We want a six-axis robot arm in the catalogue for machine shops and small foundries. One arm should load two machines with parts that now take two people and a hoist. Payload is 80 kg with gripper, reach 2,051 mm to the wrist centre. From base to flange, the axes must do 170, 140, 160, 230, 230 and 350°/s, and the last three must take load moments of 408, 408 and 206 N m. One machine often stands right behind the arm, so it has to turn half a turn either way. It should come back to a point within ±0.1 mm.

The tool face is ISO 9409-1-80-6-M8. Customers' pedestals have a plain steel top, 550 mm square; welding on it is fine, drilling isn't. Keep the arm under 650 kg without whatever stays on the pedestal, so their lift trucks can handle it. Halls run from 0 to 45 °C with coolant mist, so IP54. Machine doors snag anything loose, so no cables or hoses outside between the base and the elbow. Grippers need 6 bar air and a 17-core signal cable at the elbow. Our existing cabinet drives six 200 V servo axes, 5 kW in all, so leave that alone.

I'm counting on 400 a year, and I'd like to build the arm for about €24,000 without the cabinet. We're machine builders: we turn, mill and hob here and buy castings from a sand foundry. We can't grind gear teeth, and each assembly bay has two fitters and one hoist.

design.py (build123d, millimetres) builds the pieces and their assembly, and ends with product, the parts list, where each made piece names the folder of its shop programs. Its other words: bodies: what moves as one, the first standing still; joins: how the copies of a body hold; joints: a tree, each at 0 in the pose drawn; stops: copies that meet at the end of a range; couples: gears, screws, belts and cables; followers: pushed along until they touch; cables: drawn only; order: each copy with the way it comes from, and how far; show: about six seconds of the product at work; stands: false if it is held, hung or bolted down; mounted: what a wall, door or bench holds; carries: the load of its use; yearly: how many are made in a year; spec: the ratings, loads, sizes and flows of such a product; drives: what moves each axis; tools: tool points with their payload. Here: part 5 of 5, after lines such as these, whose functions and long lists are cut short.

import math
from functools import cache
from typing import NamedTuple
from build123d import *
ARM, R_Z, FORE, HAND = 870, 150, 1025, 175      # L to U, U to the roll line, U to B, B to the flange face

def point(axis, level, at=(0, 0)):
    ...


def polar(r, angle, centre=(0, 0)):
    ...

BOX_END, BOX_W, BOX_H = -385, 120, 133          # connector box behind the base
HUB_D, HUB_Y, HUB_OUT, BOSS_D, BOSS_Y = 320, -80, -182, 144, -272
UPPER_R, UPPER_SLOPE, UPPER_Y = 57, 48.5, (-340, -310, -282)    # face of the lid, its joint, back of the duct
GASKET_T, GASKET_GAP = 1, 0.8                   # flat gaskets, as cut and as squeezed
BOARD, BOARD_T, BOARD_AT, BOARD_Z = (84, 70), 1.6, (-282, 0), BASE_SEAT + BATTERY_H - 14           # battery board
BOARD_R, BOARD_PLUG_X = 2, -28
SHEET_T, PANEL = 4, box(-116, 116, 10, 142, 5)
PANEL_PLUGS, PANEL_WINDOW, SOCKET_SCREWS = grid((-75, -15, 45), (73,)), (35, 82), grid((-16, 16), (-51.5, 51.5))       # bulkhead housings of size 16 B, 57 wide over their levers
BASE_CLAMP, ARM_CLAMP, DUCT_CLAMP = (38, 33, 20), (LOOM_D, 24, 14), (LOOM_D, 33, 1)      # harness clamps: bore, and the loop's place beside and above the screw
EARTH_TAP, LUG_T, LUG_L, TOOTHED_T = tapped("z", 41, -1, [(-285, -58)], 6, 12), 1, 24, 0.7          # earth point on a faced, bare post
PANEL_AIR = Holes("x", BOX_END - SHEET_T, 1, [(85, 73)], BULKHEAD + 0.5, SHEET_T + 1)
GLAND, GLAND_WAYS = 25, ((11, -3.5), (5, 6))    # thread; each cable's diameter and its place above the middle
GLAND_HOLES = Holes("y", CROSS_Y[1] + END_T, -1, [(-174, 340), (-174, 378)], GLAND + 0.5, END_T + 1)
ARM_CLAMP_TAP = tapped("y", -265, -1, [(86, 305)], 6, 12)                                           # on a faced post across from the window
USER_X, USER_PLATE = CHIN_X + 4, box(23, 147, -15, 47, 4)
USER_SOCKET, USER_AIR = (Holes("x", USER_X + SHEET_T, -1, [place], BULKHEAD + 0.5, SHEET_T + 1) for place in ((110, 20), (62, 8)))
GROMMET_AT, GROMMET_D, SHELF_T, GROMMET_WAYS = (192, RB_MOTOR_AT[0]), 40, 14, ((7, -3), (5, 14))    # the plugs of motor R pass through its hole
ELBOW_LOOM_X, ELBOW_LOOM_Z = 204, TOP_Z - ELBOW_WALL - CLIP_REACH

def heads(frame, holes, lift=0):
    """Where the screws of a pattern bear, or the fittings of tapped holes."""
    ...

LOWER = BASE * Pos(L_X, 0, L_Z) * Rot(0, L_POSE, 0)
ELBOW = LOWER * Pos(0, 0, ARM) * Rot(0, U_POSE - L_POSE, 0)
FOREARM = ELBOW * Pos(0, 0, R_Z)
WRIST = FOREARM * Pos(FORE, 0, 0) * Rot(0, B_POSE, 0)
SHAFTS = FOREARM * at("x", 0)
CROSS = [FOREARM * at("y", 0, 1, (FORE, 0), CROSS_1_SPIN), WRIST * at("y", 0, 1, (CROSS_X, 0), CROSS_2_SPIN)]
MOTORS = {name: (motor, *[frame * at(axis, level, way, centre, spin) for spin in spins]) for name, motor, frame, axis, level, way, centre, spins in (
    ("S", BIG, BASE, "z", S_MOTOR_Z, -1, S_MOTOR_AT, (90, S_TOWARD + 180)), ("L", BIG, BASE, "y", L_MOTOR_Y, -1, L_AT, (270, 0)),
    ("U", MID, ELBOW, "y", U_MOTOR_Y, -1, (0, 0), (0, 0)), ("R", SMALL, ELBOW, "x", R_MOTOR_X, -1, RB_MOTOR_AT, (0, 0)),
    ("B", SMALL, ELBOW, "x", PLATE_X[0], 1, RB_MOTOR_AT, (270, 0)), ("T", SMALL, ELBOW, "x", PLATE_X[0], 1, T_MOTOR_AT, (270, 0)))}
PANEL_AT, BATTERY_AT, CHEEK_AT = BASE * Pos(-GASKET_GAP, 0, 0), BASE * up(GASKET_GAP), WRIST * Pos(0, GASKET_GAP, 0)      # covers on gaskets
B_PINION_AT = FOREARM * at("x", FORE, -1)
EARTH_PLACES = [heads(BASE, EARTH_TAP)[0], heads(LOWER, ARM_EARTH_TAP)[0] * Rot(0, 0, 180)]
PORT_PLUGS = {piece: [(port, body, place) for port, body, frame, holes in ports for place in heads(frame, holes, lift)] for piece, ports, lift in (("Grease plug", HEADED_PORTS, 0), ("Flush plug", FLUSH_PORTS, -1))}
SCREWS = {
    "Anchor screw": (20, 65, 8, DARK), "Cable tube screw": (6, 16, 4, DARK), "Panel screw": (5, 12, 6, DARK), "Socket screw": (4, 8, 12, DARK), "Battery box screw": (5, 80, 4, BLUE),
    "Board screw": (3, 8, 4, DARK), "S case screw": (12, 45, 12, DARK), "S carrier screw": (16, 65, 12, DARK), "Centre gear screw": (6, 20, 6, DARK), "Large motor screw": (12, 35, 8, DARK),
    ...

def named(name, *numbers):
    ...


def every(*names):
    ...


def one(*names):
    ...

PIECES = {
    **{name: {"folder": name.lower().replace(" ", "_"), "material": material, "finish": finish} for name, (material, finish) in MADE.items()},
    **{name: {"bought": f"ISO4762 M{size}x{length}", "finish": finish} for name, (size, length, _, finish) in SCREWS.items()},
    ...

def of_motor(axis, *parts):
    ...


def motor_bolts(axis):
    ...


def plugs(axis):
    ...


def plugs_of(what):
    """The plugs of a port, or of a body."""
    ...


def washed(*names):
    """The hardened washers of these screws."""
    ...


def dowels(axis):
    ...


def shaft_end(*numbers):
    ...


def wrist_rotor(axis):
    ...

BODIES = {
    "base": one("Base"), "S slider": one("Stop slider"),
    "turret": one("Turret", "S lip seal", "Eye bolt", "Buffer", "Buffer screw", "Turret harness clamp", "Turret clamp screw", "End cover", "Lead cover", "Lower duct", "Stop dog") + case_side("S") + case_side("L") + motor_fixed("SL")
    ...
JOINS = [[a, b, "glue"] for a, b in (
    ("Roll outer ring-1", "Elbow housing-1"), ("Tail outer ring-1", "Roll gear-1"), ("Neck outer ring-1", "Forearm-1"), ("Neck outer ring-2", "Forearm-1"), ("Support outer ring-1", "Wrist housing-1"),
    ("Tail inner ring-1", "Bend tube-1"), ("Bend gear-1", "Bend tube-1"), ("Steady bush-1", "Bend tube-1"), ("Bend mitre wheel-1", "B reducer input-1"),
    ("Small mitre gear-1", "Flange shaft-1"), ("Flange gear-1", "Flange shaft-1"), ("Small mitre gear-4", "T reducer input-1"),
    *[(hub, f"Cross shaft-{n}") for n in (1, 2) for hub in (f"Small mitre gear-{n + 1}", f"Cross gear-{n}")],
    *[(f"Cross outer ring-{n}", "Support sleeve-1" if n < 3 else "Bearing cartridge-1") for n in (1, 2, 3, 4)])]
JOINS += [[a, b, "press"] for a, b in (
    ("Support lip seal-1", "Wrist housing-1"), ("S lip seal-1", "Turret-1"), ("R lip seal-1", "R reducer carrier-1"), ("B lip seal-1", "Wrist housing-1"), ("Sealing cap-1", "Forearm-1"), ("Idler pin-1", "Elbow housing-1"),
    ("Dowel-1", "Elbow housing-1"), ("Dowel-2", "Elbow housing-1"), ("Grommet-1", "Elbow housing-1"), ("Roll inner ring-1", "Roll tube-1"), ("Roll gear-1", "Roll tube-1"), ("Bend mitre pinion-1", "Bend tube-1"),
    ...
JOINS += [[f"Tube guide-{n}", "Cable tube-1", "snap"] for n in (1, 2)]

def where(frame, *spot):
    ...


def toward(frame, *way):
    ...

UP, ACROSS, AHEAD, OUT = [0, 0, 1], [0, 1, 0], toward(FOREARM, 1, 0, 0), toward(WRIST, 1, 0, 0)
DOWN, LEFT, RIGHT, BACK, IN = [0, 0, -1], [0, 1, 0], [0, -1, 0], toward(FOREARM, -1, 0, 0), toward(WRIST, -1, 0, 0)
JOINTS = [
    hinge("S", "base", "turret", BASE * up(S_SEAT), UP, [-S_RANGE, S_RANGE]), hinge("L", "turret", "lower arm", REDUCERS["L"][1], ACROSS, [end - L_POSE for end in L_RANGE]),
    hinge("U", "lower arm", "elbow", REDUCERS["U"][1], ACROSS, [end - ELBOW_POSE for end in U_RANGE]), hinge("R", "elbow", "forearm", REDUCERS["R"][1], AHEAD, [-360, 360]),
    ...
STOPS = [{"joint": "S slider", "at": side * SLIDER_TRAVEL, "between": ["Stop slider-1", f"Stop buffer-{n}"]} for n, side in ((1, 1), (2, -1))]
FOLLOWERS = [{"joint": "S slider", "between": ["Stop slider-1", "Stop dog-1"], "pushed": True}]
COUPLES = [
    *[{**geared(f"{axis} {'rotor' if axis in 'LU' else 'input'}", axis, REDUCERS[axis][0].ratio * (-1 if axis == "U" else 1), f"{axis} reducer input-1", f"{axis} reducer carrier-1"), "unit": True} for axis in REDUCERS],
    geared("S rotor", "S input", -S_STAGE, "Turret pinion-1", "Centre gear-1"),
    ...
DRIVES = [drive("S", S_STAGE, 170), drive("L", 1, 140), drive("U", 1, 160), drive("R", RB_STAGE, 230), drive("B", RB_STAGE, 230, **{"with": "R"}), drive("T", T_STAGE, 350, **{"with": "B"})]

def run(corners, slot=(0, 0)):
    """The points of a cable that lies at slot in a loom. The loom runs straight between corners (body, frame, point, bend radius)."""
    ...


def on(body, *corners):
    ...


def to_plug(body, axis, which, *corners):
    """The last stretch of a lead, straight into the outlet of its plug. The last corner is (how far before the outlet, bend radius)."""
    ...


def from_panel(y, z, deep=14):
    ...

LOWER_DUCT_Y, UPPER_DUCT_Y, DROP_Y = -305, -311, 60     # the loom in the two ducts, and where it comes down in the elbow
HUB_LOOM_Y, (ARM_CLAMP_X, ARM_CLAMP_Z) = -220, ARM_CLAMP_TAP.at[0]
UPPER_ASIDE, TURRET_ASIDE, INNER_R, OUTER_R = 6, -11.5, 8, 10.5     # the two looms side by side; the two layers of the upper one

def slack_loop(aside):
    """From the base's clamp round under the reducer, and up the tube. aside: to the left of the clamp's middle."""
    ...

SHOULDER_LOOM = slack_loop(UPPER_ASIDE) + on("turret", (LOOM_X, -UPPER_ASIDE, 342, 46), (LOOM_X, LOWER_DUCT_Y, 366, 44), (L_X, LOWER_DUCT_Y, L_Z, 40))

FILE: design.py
UPPER_LOOM = (SHOULDER_LOOM + on("lower arm", (0, HUB_LOOM_Y, 0, 42), (10, HUB_LOOM_Y, 110, 150), *[(ARM_CLAMP_X - ARM_CLAMP[1], ARM_CLAMP_TAP.face + ARM_CLAMP[2], ARM_CLAMP_Z + along, 200) for along in (-60, 70)],
                                 (90, -222, 560, 250), (44, -196, 740, 200), (0, -198, ARM, 42))
              + on("elbow", (0, UPPER_DUCT_Y, 0, 42), (*point("y", UPPER_DUCT_Y, polar(190, UPPER_SLOPE)), 200), *[(ELBOW_LOOM_X, y, ELBOW_LOOM_Z, 42) for y in (UPPER_DUCT_Y, DROP_Y)], (184, DROP_Y, 110)))
TURRET_LOOM = slack_loop(TURRET_ASIDE) + on("turret", (-173, -TURRET_ASIDE, 342, 44), (-173, 120, 342))
POWER_Y, DRIVE_Y, USER_Y = (y for y, _ in PANEL_PLUGS)
(GLAND_X, L_GLAND), (_, S_GLAND) = GLAND_HOLES.at
(S_POWER_Z, L_POWER_Z), (S_SIGNAL_Z, L_SIGNAL_Z) = ((S_GLAND + above, L_GLAND - above) for _, above in GLAND_WAYS)
R_POWER_X, R_SIGNAL_X = (GROMMET_AT[0] + x for _, x in GROMMET_WAYS)
BARREL = (-LUG_L, 0, TOOTHED_T + 3)             # the mouth of an earth lug
ARM_LUG_X, ARM_LUG_Y, ARM_LUG_Z = where(LOWER.inverse() * EARTH_PLACES[1], *BARREL)


def cable(d, start, loom, slot, tail, finish="black rubber"):
    return {"d": d, "finish": finish, "through": start + run(loom, slot) + tail}


# Rails, all from the cabinet by the three panel sockets:
#   0 to 200 V three-phase from one fused amplifier for each motor: S and L 33 A (84 A peak, 4 x 6 mm2) on the first socket's 100 A poles; U 17 A (42 A peak, 4 x 2.5 mm2) and R, B and T 7 A
#   (18 A peak, 4 x 1 mm2) on the second's 50 A poles; each as ETFE cores in a sleeve. The fourth core earths the motor, and through its flange the link. The base and the lower arm, which carry
#   no motor, have earth wires of their own.
#   24 V 4 A for the six brakes, each on its own relay output, a pair of the first socket's 20 A poles and a pair in its motor's power cable.
#   By the third socket: 5 V 1 A for the six encoders, each with a serial pair to the servo board; 3.6 V from the battery board, fused at 100 mA, to keep the turn counts; and the user cable
#   (17 x 0.2 mm2, 24 V 2 A), which ends with the air hose (6 bar) at the user plate on the elbow. The cabinet's stop circuit opens the amplifiers' contactors and the brake relays.
# Clamps in the base, the turret, the lower arm, the upper duct and the elbow hold the harness. It crosses the axes of S, L and U in smooth plastic guides, and each joint's twist spreads over the loose
# strands between two clamps (1.1 m at S, 0.8 at L and U), 180 degrees a metre each way at most. It is drawn in with its crimped contacts bare, which then click into their plugs.
CABLES = [
    cable(11, from_panel(POWER_Y, 100), TURRET_LOOM, (0, -5.6), to_plug("turret", "S", 0, (GLAND_X, 225, S_POWER_Z), (GLAND_X, 340, S_POWER_Z, 36), (55, 60))),
    cable(5, from_panel(USER_Y, 104), TURRET_LOOM, (3.5, -13.2), to_plug("turret", "S", 1, (GLAND_X, 225, S_SIGNAL_Z), (GLAND_X, 306, S_SIGNAL_Z, 18), (70, 30))),
    cable(11, from_panel(POWER_Y, 84), TURRET_LOOM, (0, 5.6), to_plug("turret", "L", 0, (GLAND_X, 225, L_POWER_Z), (GLAND_X, 325, L_POWER_Z, 38), (49, 38))),
    cable(5, from_panel(USER_Y, 96), TURRET_LOOM, (3.5, 13.2), to_plug("turret", "L", 1, (GLAND_X, 225, L_SIGNAL_Z), (GLAND_X, 340, L_SIGNAL_Z, 38), (64, 38))),
    cable(8, from_panel(DRIVE_Y, 94), UPPER_LOOM, (0, 0), to_plug("elbow", "U", 0, (178, 58, 70), (176, 54, 0, 26), (172, -26, 0, 26), (57, 26))),
    cable(5, from_panel(USER_Y, 88), UPPER_LOOM, polar(OUTER_R, 216), to_plug("elbow", "U", 1, (166, 66, 50), (150, 76, -58, 22), (20, 16))),
    cable(7, from_panel(DRIVE_Y, 80), UPPER_LOOM, polar(INNER_R, 180), to_plug("elbow", "R", 0, (180, 66, 44), (180, 74, -10, 26), (R_POWER_X, GROMMET_AT[1], -10, 26), (R_POWER_X, GROMMET_AT[1], 87, 21), (30, 21))),
    cable(5, from_panel(USER_Y, 80), UPPER_LOOM, polar(OUTER_R, 288), to_plug("elbow", "R", 1, (190, 60, 44), (192, 66, -24, 24), (R_SIGNAL_X, GROMMET_AT[1], -24, 24), (R_SIGNAL_X, GROMMET_AT[1], 84, 16), (26, 16))),
    cable(7, from_panel(DRIVE_Y, 66), UPPER_LOOM, polar(INNER_R, 252), to_plug("elbow", "B", 0, (160, 66, 56), (152, 76, 26, 24), (144, 200, 26, 40), (-20, 200, 26, 60), (16, 30))),
    cable(5, from_panel(USER_Y, 72), UPPER_LOOM, polar(OUTER_R, 0), to_plug("elbow", "B", 1, (168, 72, 62), (162, 82, 38, 18), (158, 223, 40, 40), (-180, 223, 40, 22), (15, 15))),
    cable(7, from_panel(DRIVE_Y, 52), UPPER_LOOM, polar(INNER_R, 324), to_plug("elbow", "T", 0, (170, 62, 52), (164, 72, 16, 24), (154, 212, 16, 40), (-153, 212, 16, 34), (-153, 82, 16, 34), (34, 30))),
    cable(5, from_panel(USER_Y, 64), UPPER_LOOM, polar(OUTER_R, 72), to_plug("elbow", "T", 1, (176, 70, 56), (172, 80, 28, 18), (168, 223, 28, 40), (-180, 223, 28, 30), (-180, 82, 28, 30), (44, 30))),
    cable(7, from_panel(USER_Y, 52), UPPER_LOOM, polar(INNER_R, 36), run(on("elbow", (182, 58, 76), (180, 58, 20, 22), (184, 110, 20, 22), (USER_X + SHEET_T - 10, *USER_SOCKET.at[0])))),
    cable(8, from_panel(*PANEL_AIR.at[0], 10), UPPER_LOOM, polar(INNER_R, 108), run(on("elbow", (192, 58, 60), (196, 62, 8, 26), (USER_X + SHEET_T - 10, *USER_AIR.at[0]))), "blue plastic"),
    cable(4, from_panel(POWER_Y, 66), SHOULDER_LOOM + on("lower arm", (0, BOSS_Y + 18, 0)), polar(OUTER_R, 144), run(on("lower arm", (20, -222, -6), (32, ARM_LUG_Y, ARM_LUG_Z, 13), (ARM_LUG_X, ARM_LUG_Y, ARM_LUG_Z))), "green plastic"),
    {"d": 4, "finish": "green plastic", "through": from_panel(POWER_Y, 48) + [["base", where(EARTH_PLACES[0], *BARREL), [1, 0, 0]]]},
    {"d": 3, "finish": "red plastic", "through": run(on("base", (BOARD_AT[0] + BOARD_PLUG_X, 0, BOARD_Z + GASKET_GAP - BOARD_T - 7), (BOARD_AT[0] + BOARD_PLUG_X, USER_Y - 10, 108, 20), (BOX_END - GASKET_GAP - SHEET_T + 14, USER_Y - 10, 108)))}]


# ---------------------------------------------------------------- order of assembly
def put(what, way=None, travel=60):
    return {"put": [what] if isinstance(what, str) else what, **({"from": way, "travel": travel} if way else {})}


def opened(what):
    """A ring that is stretched or sprung open over its shaft, and closes in its groove."""
    return {"put": [what], "in_place": "opened"}


def sideways(what, way, travel, side):
    """Brought in from the side, and then along its axis."""
    return {"put": what, "path": [[v * travel for v in way], [v * 300 for v in side]]}


def fit(name, way, travel, *steps):
    """Builds a group on the bench, and brings it in."""
    return [{"group": name, "steps": list(steps)}, put("@" + name, way, travel)]


def bolt(name, way):
    return put(every(name), way, SCREWS[name][1] + 5)


def reducer(axis):
    """The input gears of L and U come loose with their reducers."""
    return put(one(*(f"{axis} reducer {part}" for part in ("case", "carrier", "input")[:2 if axis in "LU" else 3])) + named(f"{axis} main bearing", 1, 2) + named(f"{axis} cycloid disc", 1, 2))


def bearing(name, n, way, travel=40):
    return put([f"{name} inner ring-{n}", f"{name} outer ring-{n}"], way, travel)


def motor(axis, shaft_way):
    """A motor with its O-ring, and its pinion or input gear."""
    steps = [put(of_motor(axis, "stator", "rotor", "brake", "encoder")), put(of_motor(axis, "motor O-ring"), shaft_way, 100)]
    pinion = one("Turret pinion", "Turret pinion washer", "Turret pinion screw") if axis == "S" else wrist_rotor(axis)[1:] if axis in "RBT" else one(f"{axis} reducer input", f"{axis} draw bolt")
    return steps + [put(part, shaft_way, 130) for part in pinion]


def mount(axis, way, travel):
    """The harness is plugged in when the motor stands."""
    return [*fit(f"{axis} motor", way, travel, *motor(axis, [-v for v in way])), put(motor_bolts(axis), way, 40), sideways(plugs(axis), toward(MOTORS[axis][1], 1, 0, 0), 10, way)]


def plug(*ports):
    """Each plug is screwed in along its hole."""
    return [put(plugs_of(port), toward(next(place for rows in PORT_PLUGS.values() for name, _, place in rows if name == port), 0, 0, 1), 20) for port in ports]


def bolt_washed(name, way):
    return [put(washed(name), way, 30), bolt(f"{name} screw", way)]


def in_turn(names, way, travel):
    return [put(name, way, travel) for name in names]


def thrust_bearing(n, way):
    return put([f"Thrust washer-{2 * n - 1}", f"Thrust cage-{n}", f"Thrust washer-{2 * n}"], way, 100)


def cross_unit(n, holder):
    side = toward(CROSS[n - 1], 1, 0, 0)
    return [put(holder), *fit(f"cross shaft {n}", RIGHT, 80, put(f"Cross shaft-{n}"), bearing("Cross", 2 * n - 1, RIGHT), bearing("Cross", 2 * n, LEFT),
                             put(f"Cross shim-{n}", RIGHT, 30), put(named("Small key", 2 * n + 1, 2 * n + 2), side, 10)),
            *in_turn([f"Small mitre gear-{n + 1}", *shaft_end(n + 1)], RIGHT, 30)]


def idler(n):
    return [put(f"Idler spacer-{n}", BACK, 160), *fit(f"idler {n}", BACK, 160, put(f"Idler gear-{n}"), bearing("Idler", 2 * n, BACK), bearing("Idler", 2 * n - 1, BACK))]

FRONT, REAR, KEY_SIDE, SHELF_UP = [1, 0, 0], [-1, 0, 0], toward(SHAFTS, 1, 0, 0), toward(ELBOW, 0, 0, 1)
ARM_SIDES = toward(LOWER, 1, 0, 0), toward(LOWER, -1, 0, 0)
ORDER = [
    put("Pedestal plate-1"),
    *fit("foot", UP, 100,
         put("Turret-1"), put("S lip seal-1", DOWN, 170),
         *fit("S gearing", DOWN, 170, reducer("S"), put("S case O-ring-1", UP), put("Centre gear-1", UP, 30), bolt("Centre gear screw", UP)), bolt("S case screw", DOWN),
         put("Stop dog-1", DOWN, 60), bolt("Stop dog screw", DOWN), put("S carrier O-ring-1", DOWN, 20),
         *fit("plugged base", DOWN, 60, put("Base-1"), *plug("base fixture holes", "S inlet"), put(named("Stop buffer", 1, 2), UP, 30), put("Stop slider-1", UP, 30)), bolt("S carrier screw", DOWN),
         *fit("cable guide", DOWN, 330, put("Cable tube-1"), opened("Cable tube O-ring-1"), put("Tube guide-1", DOWN, 20), put("Tube guide-2", UP, 20)), bolt("Cable tube screw", DOWN)),
    *[sideways(named(name, *numbers), UP, lift, way) for name, lift in (("Anchor washer", 10), ("Anchor spring washer", 10), ("Anchor screw", 75))
      for numbers, way in (((1, 2), REAR), ((3, 4), FRONT), ((5, 7), RIGHT), ((6, 8), LEFT))],
    *mount("S", UP, 140), *plug("S outlet"),
    *fit("L gearing", RIGHT, 100, reducer("L"), put("L case O-ring-1", LEFT, 100), put(dowels("L"), RIGHT, 20)), bolt("L case screw", RIGHT), *plug("L inlets"), *mount("L", LEFT, 180),
    put("Lower arm-1", RIGHT, 90), *bolt_washed("Small hub", RIGHT), *bolt_washed("Large hub", RIGHT), *plug("L outlet", "U inlet", "U outlet"),
    *in_turn(["Earth washer-2", "Earth lug-2", "Earth screw-2"], RIGHT, 110), *in_turn(one("Harness guide", "V-ring"), RIGHT, 20),
    *[step for n, way in enumerate((FRONT, *ARM_SIDES, ARM_SIDES[1]), 1) for step in in_turn([f"Buffer-{n}", f"Buffer screw-{n}"], way, 40)], put("Eye bolt-1", UP, 35),
    *fit("elbow unit", LEFT, 70,
         put("Elbow housing-1"), {"put": ["Elbow harness clamp-1"], "path": [[0, 80, 0], toward(ELBOW, -30, 0, 0), toward(ELBOW, 0, 0, -ELBOW_LOOM_Z), [0, 220, 0]]}, bolt("Elbow clamp screw", SHELF_UP),
         put("Grommet-1", SHELF_UP, 20), *plug("chamber ports", "R inlet", "side holes"), put(named("Dowel", 1, 2), BACK, 100),
         *fit("U gearing", RIGHT, 70, reducer("U"), put("U case O-ring-1", LEFT), put(dowels("U"), RIGHT, 20)), bolt("U case screw", RIGHT), *mount("U", LEFT, 390),
         *fit("roll shaft", BACK, 400, put("Roll tube-1"), bearing("Roll", 1, AHEAD, 270), opened("Roll circlip-1"), put(named("Roll key", 1, 2), KEY_SIDE, 10), put("Roll gear-1", BACK, 40)),
         *fit("R gearing", AHEAD, 40, reducer("R"), put("R case O-ring-1", BACK), put(one("R lip seal", "R dowel"), AHEAD, 20)), bolt("R case screw", AHEAD), *plug("R outlet"),
         put("Idler pin-1", BACK, 160), *idler(1), *mount("R", AHEAD, 50)),
    *bolt_washed("Head", RIGHT), put("Elbow cap-1", RIGHT, 30), bolt("Elbow cap screw", RIGHT), *in_turn(["Harness guide-2", "V-ring-2"], RIGHT, 20),
    put("Forearm-1", AHEAD, 30),
    *[sideways(named(name, *range(first, first + 8)), AHEAD, lift, toward(FOREARM, 0, 0, side)) for name, lift in (("Forearm washer", 5), ("Forearm screw", 45)) for first, side in ((1, 1), (9, -1))],
    *fit("wrist shafts", AHEAD, 1120,
         put("Bend tube-1"), put("Steady bush-1", AHEAD, 510), put("Set screw-2", KEY_SIDE, 20),
         *in_turn(named("Needle bearing", 2, 1), BACK, 80), *in_turn(named("Needle bearing", 3, 4), AHEAD, 80), bearing("Neck", 1, AHEAD), bearing("Neck", 2, AHEAD),
         put("Large shim-1", AHEAD, 30), put("Bend key-2", KEY_SIDE, 10), put("Bend mitre pinion-1", AHEAD, 30), put("Set screw-1", toward(B_PINION_AT, 0, 1, 0), 20),
         *fit("flange shaft", AHEAD, 1040, put("Flange shaft-1"), thrust_bearing(2, AHEAD), put("Small shim-2", AHEAD, 30), put("Small key-2", KEY_SIDE, 10), *in_turn(["Small mitre gear-1", *shaft_end(1)], AHEAD, 30))),
    put("Sealing cap-1", AHEAD, 30), *plug("upper B inlet", "lower B inlet"),
    bearing("Tail", 1, BACK, 130), put("Bend key-1", KEY_SIDE, 6), put("Bend gear-1", BACK, 120), opened("Circlip-1"), thrust_bearing(1, BACK), put("Small shim-1", BACK, 100), put("Small key-1", KEY_SIDE, 6),
    *in_turn(["Flange gear-1", *shaft_end(7)], BACK, 100), *idler(2), put("Wave washer-1", BACK, 80),
    put("Motor plate-1", BACK, 80), bolt("Motor plate screw", BACK), bolt("Sunk plate screw", BACK), *mount("B", BACK, 100), *mount("T", BACK, 100),
    put("Sleeve O-ring-1", LEFT, 20), put("Wrist housing-1", OUT, 200),
    *fit("B gearing", RIGHT, 110, reducer("B"), put("B case O-ring-1", LEFT), *in_turn(["Bend mitre wheel-1", "Wheel washer-1", "End screw-8"], LEFT, 30), put(dowels("B"), RIGHT, 20)),
    bolt("B case screw", RIGHT), put("B lip seal-1", RIGHT, 80),
    *fit("cap", RIGHT, 30, put("Wrist cap-1"), opened("Wrist cap O-ring-1")), *bolt_washed("Cap face", RIGHT), bolt("Cap rim screw", RIGHT),
    *fit("support", LEFT, 90, *cross_unit(1, "Support sleeve-1")), bolt("Sleeve screw", LEFT), put("Support lip seal-1", LEFT, 50), bearing("Support", 1, LEFT, 50),
    *fit("cartridge", LEFT, 90, *cross_unit(2, "Bearing cartridge-1")), bolt("Cartridge screw", LEFT),
    *in_turn(["Cross gear-1", "Cross gear-2", *shaft_end(5, 6)], LEFT, 40),
    put("Cheek gasket-1", LEFT, 20), put("Cheek cover-1", LEFT, 20), bolt("Cheek screw", LEFT),
    *fit("T gearing", OUT, 70, reducer("T"), put("T case O-ring-1", IN), *in_turn(["Small mitre gear-4", *shaft_end(4)], IN, 30), put(dowels("T"), OUT, 20)), bolt("T case screw", OUT),
    put("Tool flange-1", OUT, 20), bolt("Flange screw", OUT), *plug("cheek ports", "B outlet", "T inlet", "T outlet"),
    put("Turret harness clamp-1", RIGHT, 60), bolt("Turret clamp screw", FRONT), put(named("Duct dowel", 1, 2), RIGHT, 20), put("Lower duct-1", RIGHT, 60), bolt("Lower duct screw", RIGHT),
    put("Arm harness clamp-1", LEFT, 130), put("Arm clamp screw-1", LEFT, 130), put("Arm cover-1", LEFT, 20), bolt("Arm cover screw", LEFT), bolt("Ledge screw", UP),
    *fit("gland plate", LEFT, 30, put("End cover-1"), put(named("Cable gland", 1, 2), LEFT, 20), put(named("Gland nut", 1, 2), RIGHT, 20)), bolt("End cover screw", LEFT),
    put("Lead cover-1", LEFT, 160), put(every("Lead cover screw"), LEFT, 130),
    put("Upper duct-1", RIGHT, 40), bolt("Upper duct screw", RIGHT), put("Duct harness clamp-1", RIGHT, 30), put("Clamp screw-2", RIGHT, 20),
    put("Duct lid-1", RIGHT, 30), bolt("Duct lid screw", RIGHT),
    *fit("user panel", AHEAD, 20, put("User plate-1"), put(["User socket-1", "Air fitting-2"], AHEAD, 20), put(named("Bulkhead nut", 2, 3), BACK, 20)), bolt("User plate screw", AHEAD),
    put("Motor hood-1", BACK, 170), bolt("Hood screw", BACK), put("Side cover-1", LEFT, 30), bolt("Side cover screw", LEFT),
    put("Front cover-1", FRONT, 20), bolt("Front cover screw", FRONT), put("Panel gasket-1", REAR, 20),
    *fit("base panel", REAR, 30, put("Connector panel-1"), put(one("Power socket", "Air fitting", "Drive socket", "Signal socket"), REAR, 30), bolt("Socket screw", REAR), put("Bulkhead nut-1", FRONT, 20)),
    bolt("Panel screw", REAR), put(one("Base harness clamp", "Earth washer"), UP, 140), put("Earth lug-1", UP, 140), put(one("Clamp screw", "Earth screw"), UP, 140), put("Battery gasket-1", UP, 20),
    *fit("battery unit", REAR, 200, put("Battery box-1"), put("Battery board-1", DOWN, 70), bolt("Board screw", DOWN)), bolt("Battery box screw", UP)]

product = {
    "name": "Six-axis handling robot, 80 kg", "yearly": 400,
    "pieces": PIECES, "bodies": BODIES, "joins": JOINS, "joints": JOINTS, "stops": STOPS, "followers": FOLLOWERS, "couples": COUPLES, "drives": DRIVES, "cables": CABLES, "order": ORDER,
    "tools": [{"on": "Tool flange-1", "at": where(WRIST, HAND, 0, 0), "payload_kg": 80}],
    "carries": [{"on": ["Tool flange-1"], "newtons": 800}],
    "stands": False, "mounted": ["Pedestal plate-1"],       # the plate is welded onto the site's pedestal
    "show": [{"move": {"S": -50, "L": 62, "U": -30, "B": -10, "T": 60}, "seconds": 1.4}, {"move": {"S": -50, "L": 15, "U": -35, "B": 42, "T": 60}, "seconds": 0.9},
             {"move": {"S": 135, "L": 25, "U": -55, "R": 90, "B": -41, "T": -90}, "seconds": 1.7}, {"move": {"S": 135, "L": 50, "U": -75, "R": 180, "B": -85, "T": -180}, "seconds": 0.9},
             {"move": dict.fromkeys("SLURBT", 0), "seconds": 1.6}],
    # The mass is the robot's and its pedestal plate's. Motors, plugs and grease rooms are sealed, V-rings close the ducts' turning joints, and the base drains by the groove under its foot.
    "spec": {"grams": 570000 + 75000, "volts": 200, "watts": 5000, "ip": 54, "mates": [["Tool flange-1", "PCD 80"]],
             "loads": [{"joint": joint, "newton_metres": moment} for joint, moment in (("R", 408), ("B", 408), ("T", 206))],
             "flows": [{"of": "air", "bar": 6, "in": where(heads(PANEL_AT, PANEL_AIR)[0], 0, 18, 19), "out": where(heads(ELBOW, USER_AIR)[0], 0, 18, 19), "bore": 5}]}}
